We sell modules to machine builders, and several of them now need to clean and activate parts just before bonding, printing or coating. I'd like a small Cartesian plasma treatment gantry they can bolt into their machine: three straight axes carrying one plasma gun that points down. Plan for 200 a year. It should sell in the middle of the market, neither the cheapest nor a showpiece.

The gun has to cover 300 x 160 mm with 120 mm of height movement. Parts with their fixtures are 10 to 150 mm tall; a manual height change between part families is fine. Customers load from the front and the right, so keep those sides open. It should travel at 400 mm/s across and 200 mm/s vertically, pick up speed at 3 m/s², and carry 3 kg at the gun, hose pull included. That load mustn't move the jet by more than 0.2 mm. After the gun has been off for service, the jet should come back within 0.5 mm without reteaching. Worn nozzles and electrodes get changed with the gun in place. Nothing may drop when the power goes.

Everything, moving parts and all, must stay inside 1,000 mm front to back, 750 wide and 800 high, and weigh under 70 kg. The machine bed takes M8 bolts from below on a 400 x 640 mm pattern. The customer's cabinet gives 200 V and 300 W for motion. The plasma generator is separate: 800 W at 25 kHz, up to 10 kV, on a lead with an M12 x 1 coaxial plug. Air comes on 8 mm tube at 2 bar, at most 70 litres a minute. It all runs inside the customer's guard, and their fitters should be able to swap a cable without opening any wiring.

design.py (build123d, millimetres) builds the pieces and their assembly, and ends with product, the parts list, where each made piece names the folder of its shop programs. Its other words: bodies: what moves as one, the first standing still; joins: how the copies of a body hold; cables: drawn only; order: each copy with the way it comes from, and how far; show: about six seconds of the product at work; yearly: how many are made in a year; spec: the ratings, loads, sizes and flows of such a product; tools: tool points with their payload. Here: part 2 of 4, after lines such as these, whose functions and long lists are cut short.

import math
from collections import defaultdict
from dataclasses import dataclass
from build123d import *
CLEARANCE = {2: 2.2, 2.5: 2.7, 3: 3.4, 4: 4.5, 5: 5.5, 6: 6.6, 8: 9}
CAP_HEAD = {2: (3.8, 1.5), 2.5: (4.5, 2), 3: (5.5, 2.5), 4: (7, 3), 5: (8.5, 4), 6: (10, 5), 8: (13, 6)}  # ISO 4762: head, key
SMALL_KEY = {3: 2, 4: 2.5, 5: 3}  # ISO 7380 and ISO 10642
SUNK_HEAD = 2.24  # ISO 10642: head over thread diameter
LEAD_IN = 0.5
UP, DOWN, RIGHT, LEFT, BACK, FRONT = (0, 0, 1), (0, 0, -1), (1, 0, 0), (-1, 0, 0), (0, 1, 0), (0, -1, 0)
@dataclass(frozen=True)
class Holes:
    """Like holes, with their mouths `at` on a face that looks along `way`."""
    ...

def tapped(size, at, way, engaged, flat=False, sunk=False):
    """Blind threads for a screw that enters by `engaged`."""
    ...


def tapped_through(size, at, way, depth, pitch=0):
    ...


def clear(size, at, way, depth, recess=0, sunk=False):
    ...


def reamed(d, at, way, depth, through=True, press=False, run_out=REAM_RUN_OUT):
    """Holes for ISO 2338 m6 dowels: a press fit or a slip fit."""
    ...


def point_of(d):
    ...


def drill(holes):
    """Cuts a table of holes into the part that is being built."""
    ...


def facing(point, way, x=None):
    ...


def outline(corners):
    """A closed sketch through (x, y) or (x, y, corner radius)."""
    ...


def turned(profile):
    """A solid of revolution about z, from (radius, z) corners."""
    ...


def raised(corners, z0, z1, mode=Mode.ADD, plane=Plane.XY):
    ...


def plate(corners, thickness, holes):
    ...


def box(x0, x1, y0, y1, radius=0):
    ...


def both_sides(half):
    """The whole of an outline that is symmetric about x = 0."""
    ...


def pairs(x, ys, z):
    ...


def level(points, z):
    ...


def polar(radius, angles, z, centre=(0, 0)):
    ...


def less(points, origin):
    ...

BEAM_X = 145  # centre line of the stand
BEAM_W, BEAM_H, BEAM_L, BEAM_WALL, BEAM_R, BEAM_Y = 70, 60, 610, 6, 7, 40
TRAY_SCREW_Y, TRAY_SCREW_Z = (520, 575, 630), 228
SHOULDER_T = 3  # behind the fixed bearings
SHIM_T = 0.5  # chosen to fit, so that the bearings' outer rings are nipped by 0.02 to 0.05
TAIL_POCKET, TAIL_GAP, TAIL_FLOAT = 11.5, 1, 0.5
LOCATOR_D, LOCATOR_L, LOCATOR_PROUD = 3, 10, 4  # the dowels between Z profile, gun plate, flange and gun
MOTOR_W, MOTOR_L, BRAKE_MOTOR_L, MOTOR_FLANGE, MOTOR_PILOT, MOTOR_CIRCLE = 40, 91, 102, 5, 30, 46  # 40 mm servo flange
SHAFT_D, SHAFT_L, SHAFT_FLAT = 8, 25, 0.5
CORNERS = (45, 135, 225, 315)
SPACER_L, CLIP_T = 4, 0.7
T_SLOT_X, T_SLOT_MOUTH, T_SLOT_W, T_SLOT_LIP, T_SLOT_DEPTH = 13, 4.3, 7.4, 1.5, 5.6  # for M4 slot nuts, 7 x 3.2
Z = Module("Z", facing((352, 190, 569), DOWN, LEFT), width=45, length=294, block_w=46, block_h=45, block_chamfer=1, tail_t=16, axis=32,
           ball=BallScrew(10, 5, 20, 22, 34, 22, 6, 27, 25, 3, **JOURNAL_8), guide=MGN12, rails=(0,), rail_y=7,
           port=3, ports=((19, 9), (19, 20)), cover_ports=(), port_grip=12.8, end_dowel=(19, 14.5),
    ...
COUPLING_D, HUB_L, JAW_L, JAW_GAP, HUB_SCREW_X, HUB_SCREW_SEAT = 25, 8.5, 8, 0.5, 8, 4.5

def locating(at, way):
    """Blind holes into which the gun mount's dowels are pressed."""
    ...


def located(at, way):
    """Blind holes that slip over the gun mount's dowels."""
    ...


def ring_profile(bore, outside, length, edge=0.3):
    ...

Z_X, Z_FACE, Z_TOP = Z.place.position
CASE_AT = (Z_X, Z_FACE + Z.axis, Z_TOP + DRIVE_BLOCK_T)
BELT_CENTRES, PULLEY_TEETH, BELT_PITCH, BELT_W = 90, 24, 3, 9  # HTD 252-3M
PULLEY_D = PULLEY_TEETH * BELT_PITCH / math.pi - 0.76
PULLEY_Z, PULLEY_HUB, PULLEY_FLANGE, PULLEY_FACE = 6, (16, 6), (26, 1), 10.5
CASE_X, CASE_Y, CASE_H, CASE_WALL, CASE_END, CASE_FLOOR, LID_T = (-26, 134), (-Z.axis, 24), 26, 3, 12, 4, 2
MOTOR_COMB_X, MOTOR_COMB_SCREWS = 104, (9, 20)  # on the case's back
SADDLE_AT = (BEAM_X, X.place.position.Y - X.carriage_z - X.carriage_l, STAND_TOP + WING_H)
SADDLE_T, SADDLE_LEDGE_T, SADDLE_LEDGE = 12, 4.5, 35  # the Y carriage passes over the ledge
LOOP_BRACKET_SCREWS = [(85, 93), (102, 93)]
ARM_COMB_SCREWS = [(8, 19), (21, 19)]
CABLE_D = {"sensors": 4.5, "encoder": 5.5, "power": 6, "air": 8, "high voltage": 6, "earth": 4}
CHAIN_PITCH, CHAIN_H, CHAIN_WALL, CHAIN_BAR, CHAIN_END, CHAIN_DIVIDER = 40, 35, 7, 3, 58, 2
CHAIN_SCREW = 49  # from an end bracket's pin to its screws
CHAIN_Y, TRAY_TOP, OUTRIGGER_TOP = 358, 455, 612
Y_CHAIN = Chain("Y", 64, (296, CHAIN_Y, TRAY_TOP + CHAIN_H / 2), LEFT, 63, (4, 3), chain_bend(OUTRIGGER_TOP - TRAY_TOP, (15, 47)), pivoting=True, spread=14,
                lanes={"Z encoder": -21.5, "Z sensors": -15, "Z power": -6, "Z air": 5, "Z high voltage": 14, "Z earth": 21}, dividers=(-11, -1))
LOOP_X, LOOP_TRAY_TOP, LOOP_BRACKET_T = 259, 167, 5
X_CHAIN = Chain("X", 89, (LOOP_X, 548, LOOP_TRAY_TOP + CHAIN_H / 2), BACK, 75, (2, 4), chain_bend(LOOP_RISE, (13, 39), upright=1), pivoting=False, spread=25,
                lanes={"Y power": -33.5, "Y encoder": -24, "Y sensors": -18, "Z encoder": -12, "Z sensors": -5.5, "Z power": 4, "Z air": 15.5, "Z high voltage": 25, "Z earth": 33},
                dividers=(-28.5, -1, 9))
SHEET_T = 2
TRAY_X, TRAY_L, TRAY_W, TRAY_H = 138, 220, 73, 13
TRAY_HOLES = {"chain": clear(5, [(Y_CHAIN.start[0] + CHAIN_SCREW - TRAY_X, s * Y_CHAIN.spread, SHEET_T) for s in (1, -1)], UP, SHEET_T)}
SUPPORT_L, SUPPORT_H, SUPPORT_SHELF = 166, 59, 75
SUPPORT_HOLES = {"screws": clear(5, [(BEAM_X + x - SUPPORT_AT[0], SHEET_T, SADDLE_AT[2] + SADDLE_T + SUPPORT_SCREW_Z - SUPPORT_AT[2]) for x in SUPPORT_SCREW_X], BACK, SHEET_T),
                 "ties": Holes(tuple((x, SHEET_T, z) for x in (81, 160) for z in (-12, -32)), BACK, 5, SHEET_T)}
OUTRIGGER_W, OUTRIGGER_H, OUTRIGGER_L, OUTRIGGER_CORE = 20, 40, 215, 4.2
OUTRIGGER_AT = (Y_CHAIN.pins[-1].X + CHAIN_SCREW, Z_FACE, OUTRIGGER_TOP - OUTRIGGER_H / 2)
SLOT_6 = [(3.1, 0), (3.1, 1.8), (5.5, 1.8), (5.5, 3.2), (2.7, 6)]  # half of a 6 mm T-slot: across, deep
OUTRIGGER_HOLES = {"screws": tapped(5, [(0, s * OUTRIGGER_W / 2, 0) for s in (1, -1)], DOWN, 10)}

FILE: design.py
# Plates on the Z module's face have their origin on its centre line at the drive block's underside; y is up, z points forward.
BRACKET_T, BRACKET_SCREW_Y = 7, (-6, -36)
BRACKET_X = OUTRIGGER_AT[0] - Z_X
BRACKET_OUTLINE = [(BRACKET_X - 10, -42), (22, -42), (22, 0), (BRACKET_X + 16, 0, 6), (BRACKET_X + 16, 45), (BRACKET_X - 10, 45)]  # round inside corner
BRACKET_HOLES = {"slots": clear(4, pairs(T_SLOT_X, BRACKET_SCREW_Y, BRACKET_T), UP, BRACKET_T, sunk=True),
                 "outrigger": clear(5, [(BRACKET_X, OUTRIGGER_AT[2] - Z_TOP + s * OUTRIGGER_W / 2, BRACKET_T) for s in (1, -1)], UP, BRACKET_T, sunk=True)}


def angle_section(across, down, t):
    """A sheet bent once, with its outer corner at the origin; the inner radius is its thickness."""
    sx, sy = math.copysign(t, across), math.copysign(t, down)
    return [(0, 0, 2 * t), (across, 0), (across, sy), (sx, sy, t), (sx, down), (0, down)]


def make_chain_support():
    with BuildPart() as support:
        raised(angle_section(SUPPORT_SHELF, -SUPPORT_H, SHEET_T), 0, SUPPORT_L, plane=Plane.YZ)
        drill(SUPPORT_HOLES)
    return support.part


def make_chain_tray():
    with BuildPart() as tray:
        half = [(TRAY_W / 2, 0, 2 * SHEET_T), (TRAY_W / 2, TRAY_H), (TRAY_W / 2 - SHEET_T, TRAY_H), (TRAY_W / 2 - SHEET_T, SHEET_T, SHEET_T)]
        raised(both_sides(half), 0, TRAY_L, plane=Plane.YZ)
        drill(TRAY_HOLES)
    return tray.part


def outrigger_section():
    """Outline and hollow of the 20 x 40 slotted section."""
    w, h, c = OUTRIGGER_W / 2, OUTRIGGER_H / 2, 0.8
    side_slots = [(w - deep, y - across) for y in (-w, w) for across, deep in both_sides(SLOT_6)]
    half = [*[(across, deep - h) for across, deep in SLOT_6[::-1]], (w - c, -h), (w, c - h), *side_slots, (w, h - c), (w - c, h), *[(across, h - deep) for across, deep in SLOT_6]]
    return both_sides(half), both_sides([(2.7, -5.3), (5.3, -2.7), (8.2, -2.7), (8.2, 2.7), (5.3, 2.7), (2.7, 5.3)])


def make_outrigger():
    rim, hollow = outrigger_section()
    with BuildPart() as outrigger:
        raised(rim, 0, OUTRIGGER_L)
        raised(hollow, 0, OUTRIGGER_L, Mode.SUBTRACT)
        with BuildSketch():
            with Locations((0, OUTRIGGER_W / 2), (0, -OUTRIGGER_W / 2)):
                Circle(OUTRIGGER_CORE / 2)
        extrude(amount=OUTRIGGER_L, mode=Mode.SUBTRACT)
        drill(OUTRIGGER_HOLES)
    return outrigger.part


def make_outrigger_plate():
    return plate(BRACKET_OUTLINE, BRACKET_T, BRACKET_HOLES)


# ---------------------------------------------------------------- plasma gun; z rises from the nozzle's mouth

GUN_D, GUN_FLAT, GUN_TIP_Z = 70, 33, 141
GUN_PLATE_T, GUN_FLANGE_T, GUN_FLANGE_W, GUN_FLANGE_H, GUN_FLANGE_Z = 9, 7, 72, 52, 140
GUN_AT = (Z_X, Z_FACE - GUN_PLATE_T - GUN_FLANGE_T - GUN_FLAT, GUN_TIP_Z)
TIP_D, TIP_L, ORIFICE, NOZZLE_CONE_Z, BARREL_Z, BARREL_D = 8, 18, 4, 37, 40, 26
HOUSING_Z, HOUSING_CONE_TOP, HOUSING_FLOOR, HOUSING_TOP, HOUSING_BORE = 87, 104, 112, 174, 46
CAP_T, CAP_SPIGOT, CAP_RECESS = 9, 8, 38
GUN_THREAD, GUN_PITCH, GUN_RELIEF, RELIEF_W = 20, 1, 18.4, 2
NOZZLE_TOP, BARREL_TOP, BARREL_PILOT, BARREL_PILOT_TOP, BARREL_GROOVE = 50, 111, 23, 101, (20.6, 89, 91)
SPANNER_FLATS, BARREL_FLATS_Z = 24, (74, 84)  # on nozzle and barrel
BARREL_LOCK_Z, BARREL_LOCK_L, BARREL_LOCK_THREAD = 107, 25, 10  # a set screw holds the barrel while the nozzle is changed
# The liner stands on a ledge in the barrel, in a 16 x 1.5 O-ring. Every path from live metal along an insulator to earth is 28 or longer.
LINER_D, LINER_BORE, LINER_FOOT, LINER_TOP, LINER_GROOVE, LEDGE_BORE = 16, 12, 55, 138, (18.4, 84, 86), 14
LINER_SEAT = LINER_TOP + 0.3
INSULATOR_FLANGE_TOP, INSULATOR_BOSS, INSULATOR_ROOF, INSULATOR_TOP = 120, 24, 143, 149
INSULATOR_NECK = 22  # above the roof, where the terminal cup stands on it
INSULATOR_AIR_D, INSULATOR_AIR_Z, INSULATOR_AIR_ANGLES = 3, 140.5, (120, 240)  # midway between the earthed screws
# Nothing is clamped through the PTFE: its screws tighten on sleeves, and the rod hangs by a cross pin, which also keys it.
SLEEVE = (3.2, 4.5, INSULATOR_FLANGE_TOP - HOUSING_FLOOR)
ROD_PIN_D, ROD_PIN_L, ROD_PIN_SLOT = 2.5, 18, 3
ROD_PIN_Z = INSULATOR_TOP - ROD_PIN_SLOT + ROD_PIN_D / 2
ROD_D, ROD_NECK, ROD_FOOT, TERMINAL_Z, ROD_TOP = 8, 6, 78, 150, 156
# The socket's sprung pin lands on a disc on the rod, so there is no live wire. A PTFE cup shuts both off from the housing and from the inlet's air.
DISC_D, DISC_T, CUP_D, CUP_BORE, CUP_FLOOR, CUP_PLAY = 26, 2, CAP_RECESS - 0.4, 34, 3, 0.3
SWIRL_Z, SWIRL_T, SWIRL_BORE, SWIRL_SEAT_L, SWIRL_PRESS = 85, 4, 5, 2.5, 0.04
SWIRL_HOLE, SWIRL_RADIUS, SWIRL_ANGLE, SWIRL_COUNT = 0.8, 4.6, 30, 4  # they pass about 57 litres a minute at 2 bar
ELECTRODE_D, ELECTRODE_TIP, ELECTRODE_FLATS, ELECTRODE_FLATS_TOP = 7, 65, 6, 77  # a 6 mm socket reaches it up the liner
AIR_RADIUS, AIR_ANGLE, AIR_GROOVE, AIR_SEAL = 29, -20, (57, 156, 160), (8, 1.2)
HV_Y, HV_THREAD, HV_PITCH = -11, 12, 1
CAP_GROOVE = (42.8, 168.5, 171.15)  # for a 42 x 2 O-ring
CAP_TOP = HOUSING_TOP + CAP_T
CAP_SCREWS = (29.5, (40, 160, 295))  # uneven, so that the cap fits only with its barb over the air hole
# The arc's current comes back through nozzle, barrel and housing, and reaches the socket's shell by a tinned copper link on a screw of its own.
# That screw goes dry into a bare thread of the housing
LINK_T, LINK_RING, LINK_W, LINK_SCREW = 1, 23, 10, polar(29, [70], 0)[0][:2]
LINK_L, LINK_AIM = math.dist(LINK_SCREW, (0, HV_Y)), math.degrees(math.atan2(LINK_SCREW[1] - HV_Y, LINK_SCREW[0]))
PRY_D, PRY_DEPTH, PRY_REACH, PRY_ANGLE = 10, 1.5, 3, 260  # a notch for lifting the cap
INSULATOR_SCREWS, GUN_EARTH_Z = (18, (60, 180, 300)), 108.5
GUN_SCREWS, GUN_DOWELS, FLANGE_SCREWS = (7, (-16, 6)), (-20, 10), (28.5, (-19.5, 19.5))

NOZZLE_BORE, COLLAR_R, COLLAR_TOP = 11, LEDGE_BORE / 2 - 0.1, LINER_FOOT - 0.2  # the collar takes the arc, and spares the barrel's ledge
NOZZLE_OUTSIDE = [(TIP_D / 2 - 0.5, 0), (TIP_D / 2, 0.5), (TIP_D / 2, TIP_L), (BARREL_D / 2, NOZZLE_CONE_Z), (BARREL_D / 2, BARREL_Z), (GUN_RELIEF / 2, BARREL_Z),
                  (GUN_RELIEF / 2, BARREL_Z + RELIEF_W), (GUN_THREAD / 2, BARREL_Z + RELIEF_W), (GUN_THREAD / 2, NOZZLE_TOP - 0.8), (GUN_THREAD / 2 - 0.8, NOZZLE_TOP),
                  (COLLAR_R, NOZZLE_TOP), (COLLAR_R, COLLAR_TOP - 0.3), (COLLAR_R - 0.3, COLLAR_TOP)]
NOZZLE_THROAT, NOZZLE_THROAT_Z = 9, 29  # the taper ends in a drill's point
NOZZLE_INSIDE = [(NOZZLE_BORE / 2, COLLAR_TOP), (NOZZLE_BORE / 2, BARREL_Z), (NOZZLE_THROAT / 2, NOZZLE_THROAT_Z + 1), (NOZZLE_THROAT / 2, NOZZLE_THROAT_Z),
                 (ORIFICE / 2, NOZZLE_THROAT_Z - point_of(NOZZLE_THROAT - ORIFICE)), (ORIFICE / 2, 0)]
BARREL_OUTSIDE = [(BARREL_D / 2, BARREL_Z), (BARREL_D / 2, HOUSING_Z), (BARREL_PILOT / 2 - 0.03, HOUSING_Z), (BARREL_PILOT / 2 - 0.03, BARREL_GROOVE[1]), (BARREL_GROOVE[0] / 2, BARREL_GROOVE[1]),
                  (BARREL_GROOVE[0] / 2, BARREL_GROOVE[2]), (BARREL_PILOT / 2 - 0.03, BARREL_GROOVE[2]), (BARREL_PILOT / 2 - 0.03, BARREL_PILOT_TOP), (GUN_RELIEF / 2, BARREL_PILOT_TOP),
                  (GUN_RELIEF / 2, BARREL_PILOT_TOP + RELIEF_W), (GUN_THREAD / 2, BARREL_PILOT_TOP + RELIEF_W), (GUN_THREAD / 2, BARREL_TOP - 0.8), (GUN_THREAD / 2 - 0.8, BARREL_TOP)]
BARREL_RELIEF = (20.4, NOZZLE_TOP, NOZZLE_TOP + 3)
BARREL_INSIDE = [(LINER_D / 2, BARREL_TOP), (LINER_D / 2, LINER_GROOVE[2]), (LINER_GROOVE[0] / 2, LINER_GROOVE[2]), (LINER_GROOVE[0] / 2, LINER_GROOVE[1]), (LINER_D / 2, LINER_GROOVE[1]),
                 (LINER_D / 2, LINER_FOOT), (LEDGE_BORE / 2, LINER_FOOT), (LEDGE_BORE / 2, BARREL_RELIEF[2]), (BARREL_RELIEF[0] / 2, BARREL_RELIEF[2]), (BARREL_RELIEF[0] / 2, BARREL_RELIEF[1]),
                 (GUN_THREAD / 2, BARREL_RELIEF[1]), (GUN_THREAD / 2, BARREL_Z)]
HOUSING_OUTSIDE = [(BARREL_D / 2 + 1, HOUSING_Z), (GUN_D / 2, HOUSING_CONE_TOP), (GUN_D / 2, HOUSING_TOP - 0.3), (GUN_D / 2 - 0.3, HOUSING_TOP)]
HOUSING_INSIDE = [(HOUSING_BORE / 2 + 0.6, HOUSING_TOP), (HOUSING_BORE / 2, HOUSING_TOP - 1.5), (HOUSING_BORE / 2, AIR_GROOVE[2]), (AIR_GROOVE[0] / 2, AIR_GROOVE[2]), (AIR_GROOVE[0] / 2, AIR_GROOVE[1]),
                  (HOUSING_BORE / 2, AIR_GROOVE[1]), (HOUSING_BORE / 2, HOUSING_FLOOR), (GUN_THREAD / 2, HOUSING_FLOOR), (GUN_THREAD / 2, BARREL_PILOT_TOP + 0.5),
                  (BARREL_PILOT / 2, BARREL_PILOT_TOP + 0.5), (BARREL_PILOT / 2, HOUSING_Z + 1), (BARREL_PILOT / 2 + 0.4, HOUSING_Z)]
HOUSING_SEAT = (HOUSING_CONE_TOP - 4, GUN_FLANGE_Z + GUN_FLANGE_H / 2 + 0.1)
BARREL_LOCK_WAY = (GUN_D - GUN_THREAD) / 2 - BARREL_LOCK_THREAD
HOUSING_HOLES = {"air": Holes(tuple(polar(AIR_RADIUS, [AIR_ANGLE], HOUSING_TOP)), UP, 4, HOUSING_TOP - AIR_GROOVE[1] - 1, through=False),
                 "seal": Holes(tuple(polar(AIR_RADIUS, [AIR_ANGLE], HOUSING_TOP)), UP, *AIR_SEAL, through=False, flat=True),
                 "pry": Holes(tuple(polar((GUN_D + PRY_D) / 2 - PRY_REACH, [PRY_ANGLE], HOUSING_TOP)), UP, PRY_D, PRY_DEPTH, through=False, flat=True),
                 "cap": tapped(3, polar(*CAP_SCREWS, HOUSING_TOP), UP, 7),
                 "link": tapped(4, [(*LINK_SCREW, HOUSING_TOP)], UP, 5.5),
                 "dowels": located([(0, GUN_FLAT, GUN_FLANGE_Z + z) for z in GUN_DOWELS], BACK),
                 "insulator": tapped(3, polar(*INSULATOR_SCREWS, HOUSING_FLOOR), UP, 6),
                 "lock way": Holes(((0, -GUN_D / 2, BARREL_LOCK_Z),), FRONT, CLEARANCE[4], BARREL_LOCK_WAY, through=False),
                 "lock": tapped_through(4, [(0, BARREL_LOCK_WAY - GUN_D / 2, BARREL_LOCK_Z)], FRONT, BARREL_LOCK_THREAD + 0.3),
                 "earth": tapped(4, [(0, GUN_FLAT, GUN_EARTH_Z)], BACK, 5),
                 "flange": tapped(4, [(s * GUN_SCREWS[0], GUN_FLAT, GUN_FLANGE_Z + z) for z in GUN_SCREWS[1] for s in (1, -1)], BACK, 5)}
CAP_PROFILE = [(0, HOUSING_TOP), (CAP_RECESS / 2, HOUSING_TOP), (CAP_RECESS / 2, HOUSING_TOP - CAP_SPIGOT),
               (HOUSING_BORE / 2 - 0.53, HOUSING_TOP - CAP_SPIGOT), (HOUSING_BORE / 2 - 0.03, HOUSING_TOP - CAP_SPIGOT + 0.5), (HOUSING_BORE / 2 - 0.03, CAP_GROOVE[1]),
               (CAP_GROOVE[0] / 2, CAP_GROOVE[1]), (CAP_GROOVE[0] / 2, CAP_GROOVE[2]), (HOUSING_BORE / 2 - 0.03, CAP_GROOVE[2]), (HOUSING_BORE / 2 - 0.03, HOUSING_TOP),
               (GUN_D / 2, HOUSING_TOP), (GUN_D / 2, CAP_TOP - 1), (GUN_D / 2 - 1, CAP_TOP), (0, CAP_TOP)]
CAP_HOLES = {"socket": tapped_through(HV_THREAD, [(0, HV_Y, CAP_TOP)], UP, CAP_T, HV_PITCH),
             "barb": tapped_through(5, polar(AIR_RADIUS, [AIR_ANGLE], CAP_TOP), UP, CAP_T),
             "link": clear(4, [(*LINK_SCREW, CAP_TOP)], UP, CAP_T),
             "screws": clear(3, polar(*CAP_SCREWS, CAP_TOP), UP, CAP_T, sunk=True)}
INSULATOR_OUTSIDE = [(HOUSING_BORE / 2 - 0.25, HOUSING_FLOOR), (HOUSING_BORE / 2 - 0.25, INSULATOR_FLANGE_TOP), (INSULATOR_BOSS / 2, INSULATOR_FLANGE_TOP),
                     (INSULATOR_BOSS / 2, INSULATOR_ROOF), (INSULATOR_NECK / 2, INSULATOR_ROOF), (INSULATOR_NECK / 2, INSULATOR_TOP - LEAD_IN), (INSULATOR_NECK / 2 - LEAD_IN, INSULATOR_TOP)]
INSULATOR_INSIDE = [(ROD_NECK / 2, INSULATOR_TOP), (ROD_NECK / 2, INSULATOR_ROOF), (LINER_BORE / 2, INSULATOR_ROOF), (LINER_BORE / 2, LINER_SEAT), (LINER_D / 2, LINER_SEAT), (LINER_D / 2, HOUSING_FLOOR)]
INSULATOR_HOLES = {"sleeves": Holes(tuple(polar(*INSULATOR_SCREWS, INSULATOR_FLANGE_TOP)), UP, SLEEVE[1] + 0.2, SLEEVE[2]),
                   **{f"air {a}": Holes(tuple(polar(INSULATOR_BOSS / 2, [a], INSULATOR_AIR_Z)), polar(1, [a], 0)[0], INSULATOR_AIR_D, (INSULATOR_BOSS - LINER_BORE) / 2 + 0.5) for a in INSULATOR_AIR_ANGLES}}
SWIRL_TOP, SWIRL_SEAT_R, ROD_NECK_R = SWIRL_Z + SWIRL_T, (SWIRL_BORE + SWIRL_PRESS) / 2, ROD_NECK / 2 - 0.05
ROD_FOOT_END = [(1.5, ROD_FOOT), (2, ROD_FOOT + 0.5), (2, SWIRL_TOP - SWIRL_SEAT_L - 0.5), (SWIRL_SEAT_R, SWIRL_TOP - SWIRL_SEAT_L), (SWIRL_SEAT_R, SWIRL_TOP), (ROD_D / 2, SWIRL_TOP)]
ROD_TOP_END = [(1.5, ROD_TOP), (2, ROD_TOP - 0.5), (2, TERMINAL_Z), (ROD_NECK_R, TERMINAL_Z), (ROD_NECK_R, INSULATOR_ROOF), (ROD_D / 2, INSULATOR_ROOF)]
ROD_THREADS = ((ROD_FOOT, SWIRL_Z + 0.3), (ROD_TOP, TERMINAL_Z + 1.2))
ROD_HOLES = {"pin": reamed(ROD_PIN_D, [(ROD_NECK_R, 0, ROD_PIN_Z)], RIGHT, 2 * ROD_NECK_R, press=True)}
SWIRL_PROFILE = [(r, z + SWIRL_Z) for r, z in ring_profile(SWIRL_BORE, LINER_BORE - 0.06, SWIRL_T, 0.2)]
ELECTRODE_PROFILE = [(0, ELECTRODE_TIP), (1, ELECTRODE_TIP), (ELECTRODE_D / 2, ELECTRODE_TIP + 7), (ELECTRODE_D / 2, SWIRL_Z), (0, SWIRL_Z)]
ELECTRODE_HEXAGON = [p[:2] for p in polar(ELECTRODE_FLATS / math.sqrt(3), range(0, 360, 60), 0)]
ELECTRODE_HOLES = {"rod": tapped(4, [(0, 0, SWIRL_Z)], UP, SWIRL_Z - ROD_FOOT)}
DISC_PROFILE = [(r, z + TERMINAL_Z) for r, z in ring_profile(4.2, DISC_D, DISC_T, 0.5)]
CUP_TOP = HOUSING_TOP - CUP_PLAY
CUP_OUTSIDE = [(CUP_D / 2, INSULATOR_ROOF), (CUP_D / 2, CUP_TOP - LEAD_IN), (CUP_D / 2 - LEAD_IN, CUP_TOP)]
CUP_INSIDE = [(CUP_BORE / 2, CUP_TOP), *[(d / 2, INSULATOR_ROOF + z) for d, z in ((CUP_BORE, CUP_FLOOR), (INSULATOR_NECK + CUP_PLAY, CUP_FLOOR), (INSULATOR_NECK + CUP_PLAY, 0))]]
LINK_HOLES = {"socket": Holes(((0, 0, LINK_T),), UP, HV_THREAD + 0.3, LINK_T), "screw": clear(4, [(LINK_L, 0, LINK_T)], UP, LINK_T)}
LINK_OUTLINE = [(-LINK_RING / 2, -LINK_RING / 2, LINK_RING / 2), (LINK_RING / 2, -LINK_RING / 2, (LINK_RING - LINK_W) / 2 - 1), (LINK_RING / 2, -LINK_W / 2),
                (LINK_L + LINK_W / 2, -LINK_W / 2, LINK_W / 2 - 0.5)]
LINK_OUTLINE += [(x, -y, *radius) for x, y, *radius in LINK_OUTLINE[::-1]]

# Two dowels at each of its three joints place the gun, so that the nozzle comes back within 0.3 after a service
GUN_FLANGE_OUTLINE = box(-GUN_FLANGE_W / 2, GUN_FLANGE_W / 2, -GUN_FLANGE_H / 2, GUN_FLANGE_H / 2, 1)
GUN_FLANGE_HOLES = {"gun": clear(4, pairs(*GUN_SCREWS, 0), DOWN, GUN_FLANGE_T, sunk=True), "plate": tapped_through(4, pairs(*FLANGE_SCREWS, 0), DOWN, GUN_FLANGE_T),
                    "gun dowels": reamed(LOCATOR_D, [(0, y, GUN_FLANGE_T) for y in GUN_DOWELS], UP, GUN_FLANGE_T, press=True),
                    "plate dowels": located(pairs(FLANGE_SCREWS[0], [0], 0), DOWN)}
# The Z profile has holes for the gun plate's dowels at three heights; the lowest brings the nozzle down to the base plate
GUN_PLATE_DOWELS, GUN_STEP, GUN_SETTINGS = [(5, -211), (-5, -243)], 22, 3
GUN_PLATE_Y, GUN_PLATE_SCREW_Y = GUN_TIP_Z + GUN_FLANGE_Z - Z_TOP, (-213, -228)
GUN_PLATE_OUTLINE = both_sides([(GUN_FLANGE_W / 2, GUN_PLATE_Y - GUN_FLANGE_H / 2), (GUN_FLANGE_W / 2, GUN_PLATE_Y + GUN_FLANGE_H / 2),
                                (21, GUN_PLATE_Y + GUN_FLANGE_H / 2, 6), (21, GUN_PLATE_SCREW_Y[0] + 7)])  # round inside corners
GUN_PLATE_HOLES = {"slots": clear(4, pairs(T_SLOT_X, GUN_PLATE_SCREW_Y, GUN_PLATE_T), UP, GUN_PLATE_T, sunk=True),
                   "profile dowels": locating(level(GUN_PLATE_DOWELS, 0), DOWN),
                   "flange dowels": locating(pairs(FLANGE_SCREWS[0], [GUN_PLATE_Y], GUN_PLATE_T), UP),
                   "flange": clear(4, pairs(FLANGE_SCREWS[0], [GUN_PLATE_Y + y for y in FLANGE_SCREWS[1]], 0), DOWN, GUN_PLATE_T)}


def swirl_holes():
    """Middle and direction of each slanted hole in the swirl ring."""
    lean, rise = math.sin(math.radians(SWIRL_ANGLE)), math.cos(math.radians(SWIRL_ANGLE))
    spots = polar(SWIRL_RADIUS, [360 / SWIRL_COUNT * k for k in range(SWIRL_COUNT)], SWIRL_Z + SWIRL_T / 2)
    return [(p, (-p[1] / SWIRL_RADIUS * lean, p[0] / SWIRL_RADIUS * lean, rise)) for p in spots]


def make_nozzle():
    with BuildPart() as nozzle:
        revolve(Plane.XZ * outline(NOZZLE_OUTSIDE + NOZZLE_INSIDE), Axis.Z)
        for side in (1, -1):
            raised(box(side * SPANNER_FLATS / 2, side * BARREL_D, -BARREL_D, BARREL_D), 0, NOZZLE_TOP, Mode.SUBTRACT)
    return nozzle.part


def make_barrel():
    with BuildPart() as barrel:
        revolve(Plane.XZ * outline(BARREL_OUTSIDE + BARREL_INSIDE), Axis.Z)
        for side in (1, -1):
            raised(box(-BARREL_D, BARREL_D, side * SPANNER_FLATS / 2, side * BARREL_D), *BARREL_FLATS_Z, Mode.SUBTRACT)
    return barrel.part


def make_gun_housing():
    with BuildPart() as housing:
        revolve(Plane.XZ * outline(HOUSING_OUTSIDE + HOUSING_INSIDE), Axis.Z)
        raised(box(-GUN_D / 2, GUN_D / 2, GUN_FLAT, GUN_D), *HOUSING_SEAT, Mode.SUBTRACT)
        drill(HOUSING_HOLES)
    return housing.part


def make_gun_cap():
    with BuildPart() as cap:
        revolve(Plane.XZ * outline(CAP_PROFILE), Axis.Z)
        drill(CAP_HOLES)
    return cap.part


def make_insulator():
    with BuildPart() as insulator:
        revolve(Plane.XZ * outline(INSULATOR_OUTSIDE + INSULATOR_INSIDE), Axis.Z)
        raised(box(-INSULATOR_BOSS, INSULATOR_BOSS, -ROD_PIN_D / 2, ROD_PIN_D / 2), INSULATOR_TOP - ROD_PIN_SLOT, INSULATOR_TOP, Mode.SUBTRACT)
        drill(INSULATOR_HOLES)
    return insulator.part


def make_electrode_rod():
    with BuildPart() as rod:
        revolve(Plane.XZ * outline([(0, ROD_FOOT), *ROD_FOOT_END, *ROD_TOP_END[::-1], (0, ROD_TOP)]), Axis.Z)
        drill(ROD_HOLES)
    return rod.part


def make_swirl_ring():
    with BuildPart() as ring:
        revolve(Plane.XZ * outline(SWIRL_PROFILE), Axis.Z)
        with Locations(*[Plane(origin=p, z_dir=way) for p, way in swirl_holes()]):
            Cylinder(SWIRL_HOLE / 2, 2 * SWIRL_T, mode=Mode.SUBTRACT)
    return ring.part


def make_electrode():
    with BuildPart() as electrode:
        revolve(Plane.XZ * outline(ELECTRODE_PROFILE), Axis.Z)
        with BuildSketch(Plane.XY.offset(ELECTRODE_TIP)):
            Circle(ELECTRODE_D)
            Polygon(*ELECTRODE_HEXAGON, align=None, mode=Mode.SUBTRACT)
        extrude(amount=ELECTRODE_FLATS_TOP - ELECTRODE_TIP, mode=Mode.SUBTRACT)
        drill(ELECTRODE_HOLES)
    return electrode.part


def make_contact_disc():
    return turned(DISC_PROFILE)


def make_terminal_cup():
    return turned(CUP_OUTSIDE + CUP_INSIDE)


def make_bonding_link():
    return plate(LINK_OUTLINE, LINK_T, LINK_HOLES)


def make_gun_flange():
    return plate(GUN_FLANGE_OUTLINE, GUN_FLANGE_T, GUN_FLANGE_HOLES)


def make_gun_plate():
    return plate(GUN_PLATE_OUTLINE, GUN_PLATE_T, GUN_PLATE_HOLES)


# ---------------------------------------------------------------- combs that grip the cables between the chains and their ends

COMB_T, COMB_FOOT, COMB_GRIP, COMB_MOUTH = 8, 6.5, 0.4, 0.75  # a hole is smaller than its cable by the grip; its mouth is a share of the cable's diameter


def cable_d(name):
    return CABLE_D[name[2:]]


def mouths(lines, rim):
    """The corners of a comb's edge at y = rim, anticlockwise, with a mouth to each line at (x, y)."""
    way = -1 if rim > max(y for _, y in lines.values()) else 1
    return [(x + side * way * COMB_MOUTH * cable_d(name) / 2, *rest) for name, (x, y) in sorted(lines.items(), key=lambda line: way * line[1][0])
            for side, *rest in ((-1, rim, 1), (-1, y), (1, y), (1, rim, 1))]


def comb_holes(lines, screws):
    return {"screws": screws, **{name: Holes(((x, y, COMB_T),), UP, cable_d(name) - COMB_GRIP, COMB_T) for name, (x, y) in lines.items()}}


# The hose guide holds the gun's lines 10 and more from the Z flag. Its x runs back from the Z profile's right front edge, its y outward.
HOSE_GUIDE_Z, HOSE_GUIDE_FOOT, HOSE_GUIDE_SCREWS, HOSE_REACH, HOSE_GUIDE_RIM = 536, 16, (19.5, 29.5), 27, 33
HOSE_GUIDE_AT = facing((Z_X + Z.width / 2, Z_FACE, HOSE_GUIDE_Z), DOWN, BACK)
HOSE_LINES = {"Z air": (40.5, HOSE_REACH), "Z high voltage": (51.5, HOSE_REACH), "Z earth": (60, HOSE_REACH)}
HOSE_GUIDE_OUTLINE = [(15, 0), (33.5, 0), (33.5, 6), (44, 6), (66, 21), (66, HOSE_GUIDE_RIM, 1), *mouths(HOSE_LINES, HOSE_GUIDE_RIM), (33.5, HOSE_GUIDE_RIM, 1), (33.5, HOSE_GUIDE_FOOT), (15, HOSE_GUIDE_FOOT, 1)]
HOSE_GUIDE_HOLES = comb_holes(HOSE_LINES, clear(3, [(x, HOSE_GUIDE_FOOT, COMB_T / 2) for x in HOSE_GUIDE_SCREWS], BACK, HOSE_GUIDE_FOOT))
EARTH_CLIP_AT = (21, 278)  # on the Z profile's wall, below the flag's way

# The outrigger's comb has a tongue in the upper slot and a screw in the lower. The motor's cables lie in its upper row, and cross over the others.
OUTRIGGER_COMB_AT = facing((OUTRIGGER_AT[0] + OUTRIGGER_W / 2, 308, OUTRIGGER_AT[2]), FRONT)
UPPER_ROW, LOWER_ROW, OUTRIGGER_COMB_L, OUTRIGGER_COMB_RIM, TONGUE_W, TONGUE_H = 15, 1, 62, -4.5, 5.9, 1.5
UPPER_LINES = {"Z encoder": (13, UPPER_ROW), "Z power": (28, UPPER_ROW)}
LOWER_LINES = {"Z sensors": (20, LOWER_ROW), "Z air": (38, LOWER_ROW), "Z high voltage": (48, LOWER_ROW), "Z earth": (56.5, LOWER_ROW)}
TONGUE = [(x, (OUTRIGGER_W + side * TONGUE_W) / 2) for x, side in ((0, 1), (-TONGUE_H, 1), (-TONGUE_H, -1), (0, -1))]
OUTRIGGER_COMB_OUTLINE = [(0, -17), (COMB_FOOT, -17, 1), (COMB_FOOT, OUTRIGGER_COMB_RIM), *mouths(LOWER_LINES, OUTRIGGER_COMB_RIM), (OUTRIGGER_COMB_L, OUTRIGGER_COMB_RIM, 1),
                          (OUTRIGGER_COMB_L, 8), (38, OUTRIGGER_H / 2), *mouths(UPPER_LINES, OUTRIGGER_H / 2), (0, OUTRIGGER_H / 2), *TONGUE]
OUTRIGGER_COMB_HOLES = comb_holes({**UPPER_LINES, **LOWER_LINES}, clear(4, [(COMB_FOOT, -OUTRIGGER_W / 2, COMB_T / 2)], RIGHT, COMB_FOOT))

# The motor's comb hangs on the belt case's back, above the Z motor's plugs.
MOTOR_COMB_AT = facing((CASE_AT[0] + MOTOR_COMB_X - COMB_T / 2, CASE_AT[1] + CASE_Y[1], CASE_AT[2]), RIGHT)
MOTOR_LINES, MOTOR_COMB_RIM = {"Z encoder": (26, -1), "Z power": (35, -1)}, 4
MOTOR_COMB_OUTLINE = [(0, -12), (41, -9, 2), (41, MOTOR_COMB_RIM, 1), *mouths(MOTOR_LINES, MOTOR_COMB_RIM), (COMB_FOOT, MOTOR_COMB_RIM), (COMB_FOOT, CASE_H, 1), (0, CASE_H)]
MOTOR_COMB_HOLES = comb_holes(MOTOR_LINES, clear(3, [(COMB_FOOT, y, COMB_T / 2) for y in MOTOR_COMB_SCREWS], RIGHT, COMB_FOOT))

# An arm comb on each rib carries the Y cables behind the upright; the loop comb on the X chain's bracket leads the Z cables to the Y chain.
ARM_ROW, LOOP_ROW, COMB_RIM = LOOP_BRACKET_T + CHAIN_H / 2, CHAIN_H / 2, 5.5
ARM_LINES = {"Y sensors": (48, ARM_ROW), "Y encoder": (58, ARM_ROW), "Y power": (70, ARM_ROW)}
ARM_COMB_OUTLINE = [(2, 12, 2), (76, 14, 2), (76, ARM_ROW + COMB_RIM, 1), *mouths(ARM_LINES, ARM_ROW + COMB_RIM), (2, ARM_ROW + COMB_RIM, 2)]
ARM_COMB_HOLES = comb_holes(ARM_LINES, clear(4, level(ARM_COMB_SCREWS, 0), DOWN, COMB_T))
LOOP_COMB_X, LOOP_COMB_W, LOOP_COMB_SCREW, LOOP_COMB_L = 310, 54, 32, 74
LOOP_COMB_AT = facing((LOOP_COMB_X - COMB_T / 2, CHAIN_Y, SADDLE_AT[2] + SADDLE_T + LOOP_BRACKET_T), RIGHT)

LOOP_LINES = {name: (lane, LOOP_ROW) for name, lane in Y_CHAIN.lanes.items()}
LOOP_COMB_SIDE = [(LOOP_COMB_W / 2, LOOP_ROW + COMB_RIM, 1), (LOOP_COMB_W / 2, COMB_FOOT), (LOOP_COMB_L / 2, COMB_FOOT, 1), (LOOP_COMB_L / 2, 0)]
LOOP_COMB_OUTLINE = [*both_sides(LOOP_COMB_SIDE)[::-1], *mouths(LOOP_LINES, LOOP_ROW + COMB_RIM)]
LOOP_COMB_HOLES = comb_holes(LOOP_LINES, clear(4, pairs(LOOP_COMB_SCREW, [COMB_FOOT], COMB_T / 2), BACK, COMB_FOOT))


def make_hose_guide():
    return plate(HOSE_GUIDE_OUTLINE, COMB_T, HOSE_GUIDE_HOLES)


def make_outrigger_comb():
    return plate(OUTRIGGER_COMB_OUTLINE, COMB_T, OUTRIGGER_COMB_HOLES)


def make_motor_comb():
    return plate(MOTOR_COMB_OUTLINE, COMB_T, MOTOR_COMB_HOLES)


def make_arm_comb():
    return plate(ARM_COMB_OUTLINE, COMB_T, ARM_COMB_HOLES)


def make_loop_comb():
    return plate(LOOP_COMB_OUTLINE, COMB_T, LOOP_COMB_HOLES)


# ---------------------------------------------------------------- X chain's tray and connector case, beside the beam

LOOP_BRACKET_X, LOOP_BRACKET_END = [LOOP_X - BEAM_X + s * X_CHAIN.width / 2 for s in (-1, 1)], X_CHAIN.pins[-1].Y - CHAIN_H / 2 - 5 - SADDLE_AT[1]
LOOP_BRACKET_OUTLINE = [(76, 77, 2), (172, 77, 2), (172, 156), (LOOP_BRACKET_X[1], 170), (LOOP_BRACKET_X[1], LOOP_BRACKET_END, 2), (LOOP_BRACKET_X[0], LOOP_BRACKET_END, 2), (LOOP_BRACKET_X[0], 125), (76, 110)]
LOOP_BRACKET_HOLES = {"saddle": clear(4, level(LOOP_BRACKET_SCREWS, LOOP_BRACKET_T), UP, LOOP_BRACKET_T),
                      "comb": tapped_through(4, less([(LOOP_COMB_X, CHAIN_Y + s * LOOP_COMB_SCREW, LOOP_BRACKET_T) for s in (1, -1)], SADDLE_AT), UP, LOOP_BRACKET_T),
                      "chain": clear(5, less([(LOOP_X + s * X_CHAIN.spread, X_CHAIN.pins[-1].Y - CHAIN_SCREW, LOOP_BRACKET_T) for s in (1, -1)], SADDLE_AT), UP, LOOP_BRACKET_T)}
LOOP_TRAY_W, LOOP_TRAY_H, LOOP_TRAY_RIM, LOOP_TRAY_L, LOOP_TRAY_T = 131, 80, 23, 250, 3
LOOP_TRAY_AT = (BEAM_X + BEAM_W / 2, X_CHAIN.start[1] - CHAIN_END, LOOP_TRAY_TOP - LOOP_TRAY_T)
LOOP_TRAY_SECTION = [(0, 0, 2 * LOOP_TRAY_T), (LOOP_TRAY_W, 0, 2 * LOOP_TRAY_T), (LOOP_TRAY_W, LOOP_TRAY_RIM), (LOOP_TRAY_W - LOOP_TRAY_T, LOOP_TRAY_RIM),
                     (LOOP_TRAY_W - LOOP_TRAY_T, LOOP_TRAY_T, LOOP_TRAY_T), (LOOP_TRAY_T, LOOP_TRAY_T, LOOP_TRAY_T), (LOOP_TRAY_T, LOOP_TRAY_H), (0, LOOP_TRAY_H)]
BOX_W, BOX_H, BOX_L, BOX_WALL, BOX_BOSS = 90, 70, 80, 3, 9
BOX_AT = (LOOP_X, 545, LOOP_TRAY_AT[2] - BOX_H / 2)  # z runs back along the case, y points down
BOX_SCREW_X, BOX_SCREW_Y, BOX_MOUNT_Z = (BOX_W - BOX_BOSS) / 2, (BOX_H - BOX_BOSS) / 2, (20, 60)
BOARD_W, BOARD_L, BOARD_T, BOARD_PLAY = BOX_W - 2 * BOX_WALL - 0.4, BOX_L - 0.4, 1.6, 0.3
BOARD_Y, BOARD_RIB = BOX_H / 2 - BOX_BOSS, 2  # the board lies on the lower bosses, under two ribs
# Every lead plugs in from outside, at an M12 x 1 socket (IEC 61076-2) with flying leads: the case is wired, closed and tested on the bench.
M12_THREAD, M12_PITCH = 12, 1
ENTRY_COLUMN, ENTRY_ROWS = 27, (-16, 10)
ENTRY_SOCKETS = {name: (column * ENTRY_COLUMN, y) for y, row in zip(ENTRY_ROWS, (("Y power", "Z sensors", "Z power"), ("Y encoder", "Y sensors", "Z encoder"))) for column, name in enumerate(row, -1)}
SIDE_SOCKETS = {"X power": (-18, 34), "X encoder": (-4, 12), "X sensors": (10, 34)}  # y and z in the left wall
# The case and both its plates each have an earth screw and wire of their own, in a bare thread. A driver reaches the case's through the X power socket's hole.
STAND_EARTH_AT, ENTRY_EARTH = (-21, 10), (13.5, -3)
BOX_OUTLINE = both_sides([(BOX_W / 2 - 1, -BOX_H / 2), (BOX_W / 2, 1 - BOX_H / 2), (BOX_W / 2, BOX_H / 2 - 1), (BOX_W / 2 - 1, BOX_H / 2)])
BOX_ROOM = both_sides([(BOX_W / 2 - BOX_BOSS, BOX_WALL - BOX_H / 2), (BOX_W / 2 - BOX_BOSS, BOX_BOSS - BOX_H / 2), (BOX_W / 2 - BOX_WALL, BOX_BOSS - BOX_H / 2),
                       *[(BOX_W / 2 - BOX_WALL - dx, BOARD_Y - BOARD_T - BOARD_PLAY - dy) for dx, dy in ((0, BOARD_RIB), (BOARD_RIB, BOARD_RIB), (BOARD_RIB, 0), (0, 0))],
                       (BOX_W / 2 - BOX_WALL, BOARD_Y), (BOX_W / 2 - BOX_BOSS, BOARD_Y), (BOX_W / 2 - BOX_BOSS, BOX_H / 2 - BOX_WALL)])
BOX_HOLES = {"front": tapped(3, pairs(BOX_SCREW_X, (-BOX_SCREW_Y, BOX_SCREW_Y), 0), DOWN, 8),
             "rear": tapped(3, pairs(BOX_SCREW_X, (-BOX_SCREW_Y, BOX_SCREW_Y), BOX_L), UP, 8),
             "tray": tapped(4, [(s * BOX_SCREW_X, -BOX_H / 2, z) for z in BOX_MOUNT_Z for s in (1, -1)], FRONT, 5),
             "sockets": tapped_through(M12_THREAD, [(-BOX_W / 2, *at) for at in SIDE_SOCKETS.values()], LEFT, BOX_WALL, M12_PITCH),
             "earth": tapped_through(4, [(BOX_W / 2, *SIDE_SOCKETS["X power"])], RIGHT, BOX_WALL),
             "stand's earth": tapped_through(4, [(-BOX_W / 2, *STAND_EARTH_AT)], LEFT, BOX_WALL)}
LOOP_TRAY_HOLES = {"beam": clear(5, [(LOOP_TRAY_T, y - LOOP_TRAY_AT[1], TRAY_SCREW_Z - LOOP_TRAY_AT[2]) for y in TRAY_SCREW_Y], RIGHT, LOOP_TRAY_T),
                   "chain": clear(5, less([(LOOP_X + s * X_CHAIN.spread, X_CHAIN.start[1] - CHAIN_SCREW, LOOP_TRAY_T) for s in (1, -1)], LOOP_TRAY_AT), UP, LOOP_TRAY_T),
                   "case": clear(4, less([(LOOP_X + s * BOX_SCREW_X, BOX_AT[1] + z, LOOP_TRAY_T) for z in BOX_MOUNT_Z for s in (1, -1)], LOOP_TRAY_AT), UP, LOOP_TRAY_T, sunk=True)}
ENTRY_T = 4
ENTRY_HOLES = {"screws": clear(3, pairs(BOX_SCREW_X, (-BOX_SCREW_Y, BOX_SCREW_Y), 0), DOWN, ENTRY_T),
               "sockets": tapped_through(M12_THREAD, level(ENTRY_SOCKETS.values(), 0), DOWN, ENTRY_T, M12_PITCH),
               "earth": tapped_through(4, [(*ENTRY_EARTH, 0)], DOWN, ENTRY_T)}
PANEL_T, SOCKET_Y, SOCKET_CUT, SOCKET_SCREWS = 4, -13, (48, 22), (29, 10)
PANEL_EARTH = (30, 10)
# The gun's lines stay outside the case, and end on an ear of its plate, with room for a spanner.
EAR_X, EAR_END, EAR_Y = 65, 83, {"air": 21, "high voltage": -5, "earth": -26}
UNION_THREAD, UNION_PITCH = 16, 1  # a bulkhead union for 8 mm tube
PANEL_OUTLINE = [(x + EAR_END - BOX_W / 2 if x > 0 else x, y) for x, y in BOX_OUTLINE]
PANEL_HOLES = {"screws": clear(3, pairs(BOX_SCREW_X, (-BOX_SCREW_Y, BOX_SCREW_Y), PANEL_T), UP, PANEL_T),
               "socket": tapped_through(3, pairs(SOCKET_SCREWS[0], [SOCKET_Y + s * SOCKET_SCREWS[1] for s in (1, -1)], PANEL_T), UP, PANEL_T),
               "earth": tapped_through(4, level([PANEL_EARTH, (EAR_X, EAR_Y["earth"])], PANEL_T), UP, PANEL_T),
               "air": tapped_through(UNION_THREAD, [(EAR_X, EAR_Y["air"], PANEL_T)], UP, PANEL_T, UNION_PITCH),
               "high voltage": tapped_through(HV_THREAD, [(EAR_X, EAR_Y["high voltage"], PANEL_T)], UP, PANEL_T, HV_PITCH)}
PANEL_OPENING = box(-SOCKET_CUT[0] / 2, SOCKET_CUT[0] / 2, SOCKET_Y - SOCKET_CUT[1] / 2, SOCKET_Y + SOCKET_CUT[1] / 2, 2)
BOARD_OUTLINE = box(-BOARD_W / 2, BOARD_W / 2, -BOARD_L / 2, BOARD_L / 2)
BOARD_INPUTS, BOARD_INPUT_Y, BOARD_OUTPUT = {"X": -28, "Y": -12, "Z": 4}, 0, (-12, 24)


def make_loop_bracket():
    return plate(LOOP_BRACKET_OUTLINE, LOOP_BRACKET_T, LOOP_BRACKET_HOLES)


def make_loop_tray():
    with BuildPart() as tray:
        raised(LOOP_TRAY_SECTION, -LOOP_TRAY_L, 0, plane=Plane.XZ)
        drill(LOOP_TRAY_HOLES)
    return tray.part


def make_connector_case():
    with BuildPart() as case:
        raised(BOX_OUTLINE, 0, BOX_L)
        raised(BOX_ROOM, 0, BOX_L, Mode.SUBTRACT)
        drill(BOX_HOLES)
    return case.part


def make_entry_plate():
    return plate(BOX_OUTLINE, ENTRY_T, ENTRY_HOLES)


def make_connector_plate():
    with BuildPart() as panel:
        raised(PANEL_OUTLINE, 0, PANEL_T)
        raised(PANEL_OPENING, 0, PANEL_T, Mode.SUBTRACT)
        drill(PANEL_HOLES)
    return panel.part


def make_sensor_board():
    return plate(BOARD_OUTLINE, BOARD_T, {})


# ---------------------------------------------------------------- bought parts, to their catalogue sizes

def hexagon(across_flats, z0, z1, mode=Mode.ADD):
    raised([p[:2] for p in polar(across_flats / math.sqrt(3), range(0, 360, 60), 0)], z0, z1, mode)


def socket_screw(size, length, head, key, key_depth):
    """head: its profile, from the shank out and up to the axis."""
    with BuildPart() as screw:
        revolve(Plane.XZ * outline([(0, -length), (0.38 * size, -length), (size / 2, 0.12 * size - length), *head]), Axis.Z)
        hexagon(key, head[-1][1] - key_depth, head[-1][1], Mode.SUBTRACT)
    return screw.part


def make_cap_screw(size, length):
    head, key = CAP_HEAD[size]
    return socket_screw(size, length, [(size / 2, 0), (head / 2, 0), (head / 2, 0.9 * size), (0.45 * head, size), (0, size)], key, 0.55 * size)


def make_button_screw(size, length):
    r, h = 0.95 * size, 0.55 * size
    return socket_screw(size, length, [(size / 2, 0), (r, 0), (r, 0.15 * h), (0.9 * r, 0.4 * h), (0.45 * r, h), (0, h)], SMALL_KEY[size], 0.35 * size)


def make_sunk_screw(size, length):
    r = SUNK_HEAD * size / 2
    return socket_screw(size, length, [(size / 2, size / 2 - r), (r, 0), (0, 0)], SMALL_KEY[size], 0.42 * size)


def make_set_screw(size, length):
    return socket_screw(size, length, [(size / 2, 0), (0, 0)], size / 2, 0.5 * size)


NUTS, NYLON_NUT_H = {4: (7, 2), 5: (8, 4.7)}, {5: 6.2}  # flats and height: ISO 4035 M4; ISO 7040 M5
LOCK_WASHER = (4.3, 8, 0.5)  # DIN 6798 A


def make_nut(size):
    with BuildPart() as nut:
        hexagon(NUTS[size][0], 0, NUTS[size][1])
        Hole(size / 2)
    return nut.part


def make_nylon_nut(size):
    flats, height = NUTS[size][0], NYLON_NUT_H[size]
    with BuildPart() as nut:
        hexagon(flats, 0, NUTS[size][1])
        Cylinder(0.44 * flats, height, align=(Align.CENTER, Align.CENTER, Align.MIN))
        Hole(size / 2)
    return nut.part


def make_tube(bore, outside, length):
    return turned(box(bore / 2, outside / 2, 0, length))


def make_dowel(d, length):
    c = d / 10
    return turned([(0, 0), (d / 2 - c, 0), (d / 2, c), (d / 2, length - c), (d / 2 - c, length), (0, length)])


def make_o_ring(bore, cord):
    with BuildPart() as ring:
        Torus((bore + cord) / 2, cord / 2)
    return ring.part


def make_e_clip(groove, outside):
    with BuildPart() as clip:
        with BuildSketch():
            Circle(outside / 2)
            Circle(groove / 2, mode=Mode.SUBTRACT)
            Polygon((0, -0.4 * groove), (outside, -0.55 * groove), (outside, 0.55 * groove), (0, 0.4 * groove), align=None, mode=Mode.SUBTRACT)
        extrude(amount=CLIP_T)
    return clip.part


SLOT_NUT, SLOT_NUT_BALL, T_NUT_T, T_NUT_NECK = (7, 12, 3.2), 3, 3.6, 1.5


def make_slot_nut():
    """A sprung ball bears on the slot's floor, and keeps the nut where it is put."""
    w, length, t = SLOT_NUT
    with BuildPart() as nut:
        raised(box(-w / 2, w / 2, -2 * length / 3, length / 3), 0, t)
        with Locations((0, -length / 2 + 1, T_SLOT_DEPTH - T_SLOT_LIP - SLOT_NUT_BALL / 2)):
            Sphere(SLOT_NUT_BALL / 2)
        drill({"thread": tapped_through(4, [(0, 0, t)], UP, t)})
    return nut.part


def make_t_nut(size):
    with BuildPart() as nut:
        raised(both_sides([(3, T_NUT_NECK), (3, 0), (5, 0), (5, -1.4), (2.9, -T_NUT_T)]), -5, 5, plane=Plane.XZ)
        with Locations((0, 0, T_NUT_NECK)):
            Hole(size / 2)
    return nut.part


def rail_half(g, play=0):
    """Half of the rail's section, with its raceway."""
    w, h = g.rail_w / 2 + play, g.rail_h
    return [(w, 0), (w, h - 3.6), (w - 1, h - 3), (w - 1, h - 2), (w, h - 1.4), (w, h + play)]


def rail_holes(m):
    return {"screws": clear(3, [(0, m.guide.rail_h, z) for z in m.rail_holes], BACK, m.guide.rail_h, recess=m.guide.recess)}


def make_rail(m):
    with BuildPart() as rail:
        raised(both_sides(rail_half(m.guide)), (m.length - m.rail_l) / 2, (m.length + m.rail_l) / 2)
        drill(rail_holes(m))
    return rail.part


BLOCK_SEAL = 6


def guide_block_holes(g):
    spots = tuple((sx * g.holes_x / 2, g.block_h, sz * g.holes_z / 2) for sx in (1, -1) for sz in (1, -1))
    return {"screws": Holes(spots, BACK, 3, g.thread, through=False, flat=True)}


def make_guide_block(g):
    w, half = g.block_w / 2, g.block_l / 2
    with BuildPart() as block:
        raised(box(-w, w, g.under, g.block_h), BLOCK_SEAL - half, half - BLOCK_SEAL)
        raised(box(0.3 - w, w - 0.3, g.under, g.block_h - 0.3), -half, half)
        raised(both_sides(rail_half(g, 0.03)), -half, half, Mode.SUBTRACT)
        drill(guide_block_holes(g))
    return block.part


def lock_nut_z(ball):
    """Where the lock nut bears on the spacer."""
    return -SHOULDER_T - 2 * ball.bearing[2] - SPACER_L


def clip_z(m):
    return m.length + TAIL_GAP + m.ball.tail_bearing[2]


def make_ball_screw(m):
    b, groove = m.ball, clip_z(m)
    nut_end, end = lock_nut_z(b) - b.lock_nut[2], m.length + TAIL_POCKET - 1
    collar = max(b.d, b.spacer_d) / 2
    with BuildPart() as screw:
        revolve(Plane.XZ * outline([(0, -b.drive_end), (b.drive_d / 2 - 0.3, -b.drive_end), (b.drive_d / 2, 0.3 - b.drive_end), (b.drive_d / 2, nut_end), (b.journal / 2, nut_end),
                                    (b.journal / 2, -SHOULDER_T), (collar - 0.3, -SHOULDER_T), (collar, 0.3 - SHOULDER_T), (collar, 0), (b.d / 2, 0.5), (b.d / 2, m.length - 0.5),
                                    (b.tail / 2 + 1.5, m.length), (b.tail / 2 + 1.5, m.length + TAIL_GAP), (b.tail / 2, m.length + TAIL_GAP), (b.tail / 2, groove), (b.clip[0] / 2, groove),
                                    (b.clip[0] / 2, groove + CLIP_T + 0.05), (b.tail / 2, groove + CLIP_T + 0.05), (b.tail / 2, end - 0.3), (b.tail / 2 - 0.3, end), (0, end)]), Axis.Z)
        if m is Z:  # a flat for one of the pulley's set screws
            raised(box(-b.d, b.d, b.drive_d / 2 - SHAFT_FLAT, b.d), -b.drive_end, nut_end, Mode.SUBTRACT)
    return screw.part


def ball_nut_holes(m):
    b = m.ball
    if m.cover:  # on the flange's rim, where a needle reaches it through the slot beside the cover
        angle = NIPPLE_ANGLES[m.name]
        at, way = polar(b.flange_d / 2, [angle], -b.flange_t / 2), polar(1, [angle], 0)[0]
    else:  # on the flange's face, under the Z cover
        at, way = [(b.circle / 2, 0, -b.flange_t)], DOWN
    return {"screws": clear(b.screw, less(m.nut_screws(-b.flange_t), (0, m.axis)), DOWN, b.flange_t),
            "grease": Holes(tuple(at), way, 3, NIPPLE_THREAD + 1, through=False, flat=True)}


def make_ball_nut(m):
    b = m.ball
    with BuildPart() as nut:
        with BuildSketch():
            Circle(b.flange_d / 2)
            Rectangle(b.flange_d, b.flange_h, mode=Mode.INTERSECT)
        extrude(amount=-b.flange_t)
        Cylinder(b.nut_d / 2 - 0.02, b.nut_l, align=(Align.CENTER, Align.CENTER, Align.MIN))
        Hole(b.d / 2 + 0.05)
        drill(ball_nut_holes(m))
    return nut.part


def make_thrust_inner(ball):
    return make_tube(ball.journal, ball.spacer_d + 2, ball.bearing[2])


def make_thrust_outer(ball):
    _, outside, width = ball.bearing
    r, rim = ball.spacer_d / 2 + 1.05, outside / 2 - 2.5
    return turned([(r, 0.4), (rim, 0.4), (rim, 0), (outside / 2, 0), (outside / 2, width), (rim, width), (rim, width - 0.4), (r, width - 0.4)])


def make_shim(ball):
    return make_tube(ball.shim[0], ball.shim[1] - 0.1, SHIM_T)


def make_tail_inner(ball):
    return make_tube(ball.tail, ball.tail_bearing[3], ball.tail_bearing[2])


def make_tail_outer(ball):
    return make_tube(ball.tail_bearing[4], *ball.tail_bearing[1:3])


def make_lock_nut(ball):
    outside, flats, length = ball.lock_nut
    with BuildPart() as nut:
        with BuildSketch():
            Circle(outside / 2)
            Rectangle(flats, flats, mode=Mode.INTERSECT)
            Circle(ball.journal / 2, mode=Mode.SUBTRACT)
        extrude(amount=length)
    return nut.part


def sector(inner, outer, middle, angle):
    with BuildSketch() as sketch:
        Polygon((0, 0), *[p[:2] for p in polar(2 * outer, (middle - angle / 2, middle + angle / 2), 0)], align=None)
        Circle(outer, mode=Mode.INTERSECT)
        Circle(inner, mode=Mode.SUBTRACT)
    return sketch.sketch


def make_coupling_hub():
    with BuildPart() as hub:
        add(make_tube(SHAFT_D, COUPLING_D, HUB_L))
        for middle in (90, 270):
            extrude(Plane.XY.offset(HUB_L) * sector(7, COUPLING_D / 2, middle, 45), amount=JAW_L + JAW_GAP, dir=UP)
        raised(box(0, COUPLING_D, -0.5, 0.5), 0, HUB_L, Mode.SUBTRACT)
        with Locations(facing((HUB_SCREW_X, HUB_SCREW_SEAT, HUB_L / 2), BACK)):
            Cylinder(2.4, COUPLING_D, align=(Align.CENTER, Align.CENTER, Align.MIN), mode=Mode.SUBTRACT)
            Cylinder(CLEARANCE[2.5] / 2, HUB_SCREW_SEAT, align=(Align.CENTER, Align.CENTER, Align.MAX), mode=Mode.SUBTRACT)
            Cylinder(1.25, COUPLING_D, align=(Align.CENTER, Align.CENTER, Align.MAX), mode=Mode.SUBTRACT)
    return hub.part


def make_spider():
    with BuildPart() as spider:
        add(make_tube(SHAFT_D + 1, 13.6, JAW_L))
        for middle in CORNERS:
            extrude(sector(6, COUPLING_D / 2, middle, 45), amount=JAW_L, dir=UP)
    return spider.part


def pulley_threads(bore):
    """One set screw bears on the shaft's flat, the other a quarter turn on."""
    r = PULLEY_HUB[0] / 2
    return {name: Holes(((r * x, r * y, PULLEY_HUB[1] / 2),), (x, y, 0), 3, r - bore / 2 + 0.5, False, flat=True) for name, (x, y, _) in (("flat", BACK), ("round", RIGHT))}


def make_pulley(bore, flanged):
    """Only the screw's pulley has flanges: the belt slides on over the motor's."""
    (hub_d, hub_l), (flange_d, flange_t) = PULLEY_HUB, PULLEY_FLANGE
    with BuildPart() as pulley:
        with BuildSketch(Plane.XY.offset(hub_l + flange_t)):
            Circle(PULLEY_D / 2)
            with PolarLocations(PULLEY_D / 2 - 0.3, PULLEY_TEETH):
                Circle(0.95, mode=Mode.SUBTRACT)
        extrude(amount=PULLEY_FACE)
        Cylinder(hub_d / 2, hub_l + flange_t, align=(Align.CENTER, Align.CENTER, Align.MIN))
        if flanged:
            with Locations((0, 0, hub_l), (0, 0, hub_l + flange_t + PULLEY_FACE)):
                Cylinder(flange_d / 2, flange_t, align=(Align.CENTER, Align.CENTER, Align.MIN))
        Hole(bore / 2)
        drill(pulley_threads(bore))
    return pulley.part


def make_belt():
    with BuildPart() as belt:
        with BuildSketch():
            with Locations((BELT_CENTRES / 2, 0)):
                SlotCenterToCenter(BELT_CENTRES, PULLEY_D + 2.4)
                SlotCenterToCenter(BELT_CENTRES, PULLEY_D + 0.02, mode=Mode.SUBTRACT)
                with GridLocations(BELT_PITCH, PULLEY_D - 0.5, BELT_CENTRES // BELT_PITCH - 3, 2):  # teeth on the free runs only
                    Circle(0.87)
        extrude(amount=BELT_W)
    return belt.part


PLUG_HEAD, PLUG_H, PLUG_REACH, PLUG_AXIS, PLUG_SPREAD, PLUG_PEG_H, PLUG_SCREW = 14, 15, 29, 9, 8.5, 3, 4.6
PLUG_PEGS = {"Encoder plug": (5, 5), "Motor plug": (6, 4)}  # the inserts of a motor's two seats; neither plug goes on the other's
MOTOR_LAND, MOTOR_PAD = 12, 0.5
ROTOR_D, ROTOR_Z = 20, (-58, -14)


@dataclass(frozen=True)
class Motor:
    """A 40 mm servo; its two plugs sit side by side on a pad or a raised socket on +y, about plug_z, and their cables leave along plug_way."""
    length: float
    plug_z: float
    socket: float
    plug_way: tuple

    @property
    def pad_place(self):
        return facing((0, MOTOR_W / 2 + MOTOR_PAD + self.socket, self.plug_z), BACK, self.plug_way)

    def plugs(self):
        return [self.pad_place * Pos(0, s * PLUG_SPREAD, 0) for s in (1, -1)]

    def plug_screws(self):
        return [tuple((place * Pos(-PLUG_SCREW, 0, 0)).position) for place in self.plugs()]


PLUG_RISE = math.radians(40)  # the Z plugs point back and up, so that they and their cables stay above the Y module with the lower buffers fully pressed
SERVO, BRAKE_SERVO = Motor(MOTOR_L, -81, 0, UP), Motor(BRAKE_MOTOR_L, -97, 14.5, (-math.cos(PLUG_RISE), 0, math.sin(PLUG_RISE)))
MOTOR_HOLES = {"screws": clear(4, polar(MOTOR_CIRCLE / 2, CORNERS, -MOTOR_FLANGE), DOWN, MOTOR_FLANGE)}


def plug_seats(motor):
    """Adds the pegs that key a motor's plugs, and the holes for their screws."""
    for place, peg in zip(motor.plugs(), PLUG_PEGS.values()):
        with Locations(place):
            Box(*peg, PLUG_PEG_H, align=(Align.CENTER, Align.CENTER, Align.MIN))
    drill({"plugs": Holes(tuple(motor.plug_screws()), BACK, 2, 5, through=False, flat=True)})


def make_motor_socket(motor):
    with BuildPart() as socket:
        with Locations(motor.pad_place):
            Box(PLUG_HEAD, 2 * MOTOR_LAND, motor.socket, align=(Align.CENTER, Align.CENTER, Align.MAX))
        plug_seats(motor)
    return socket.part
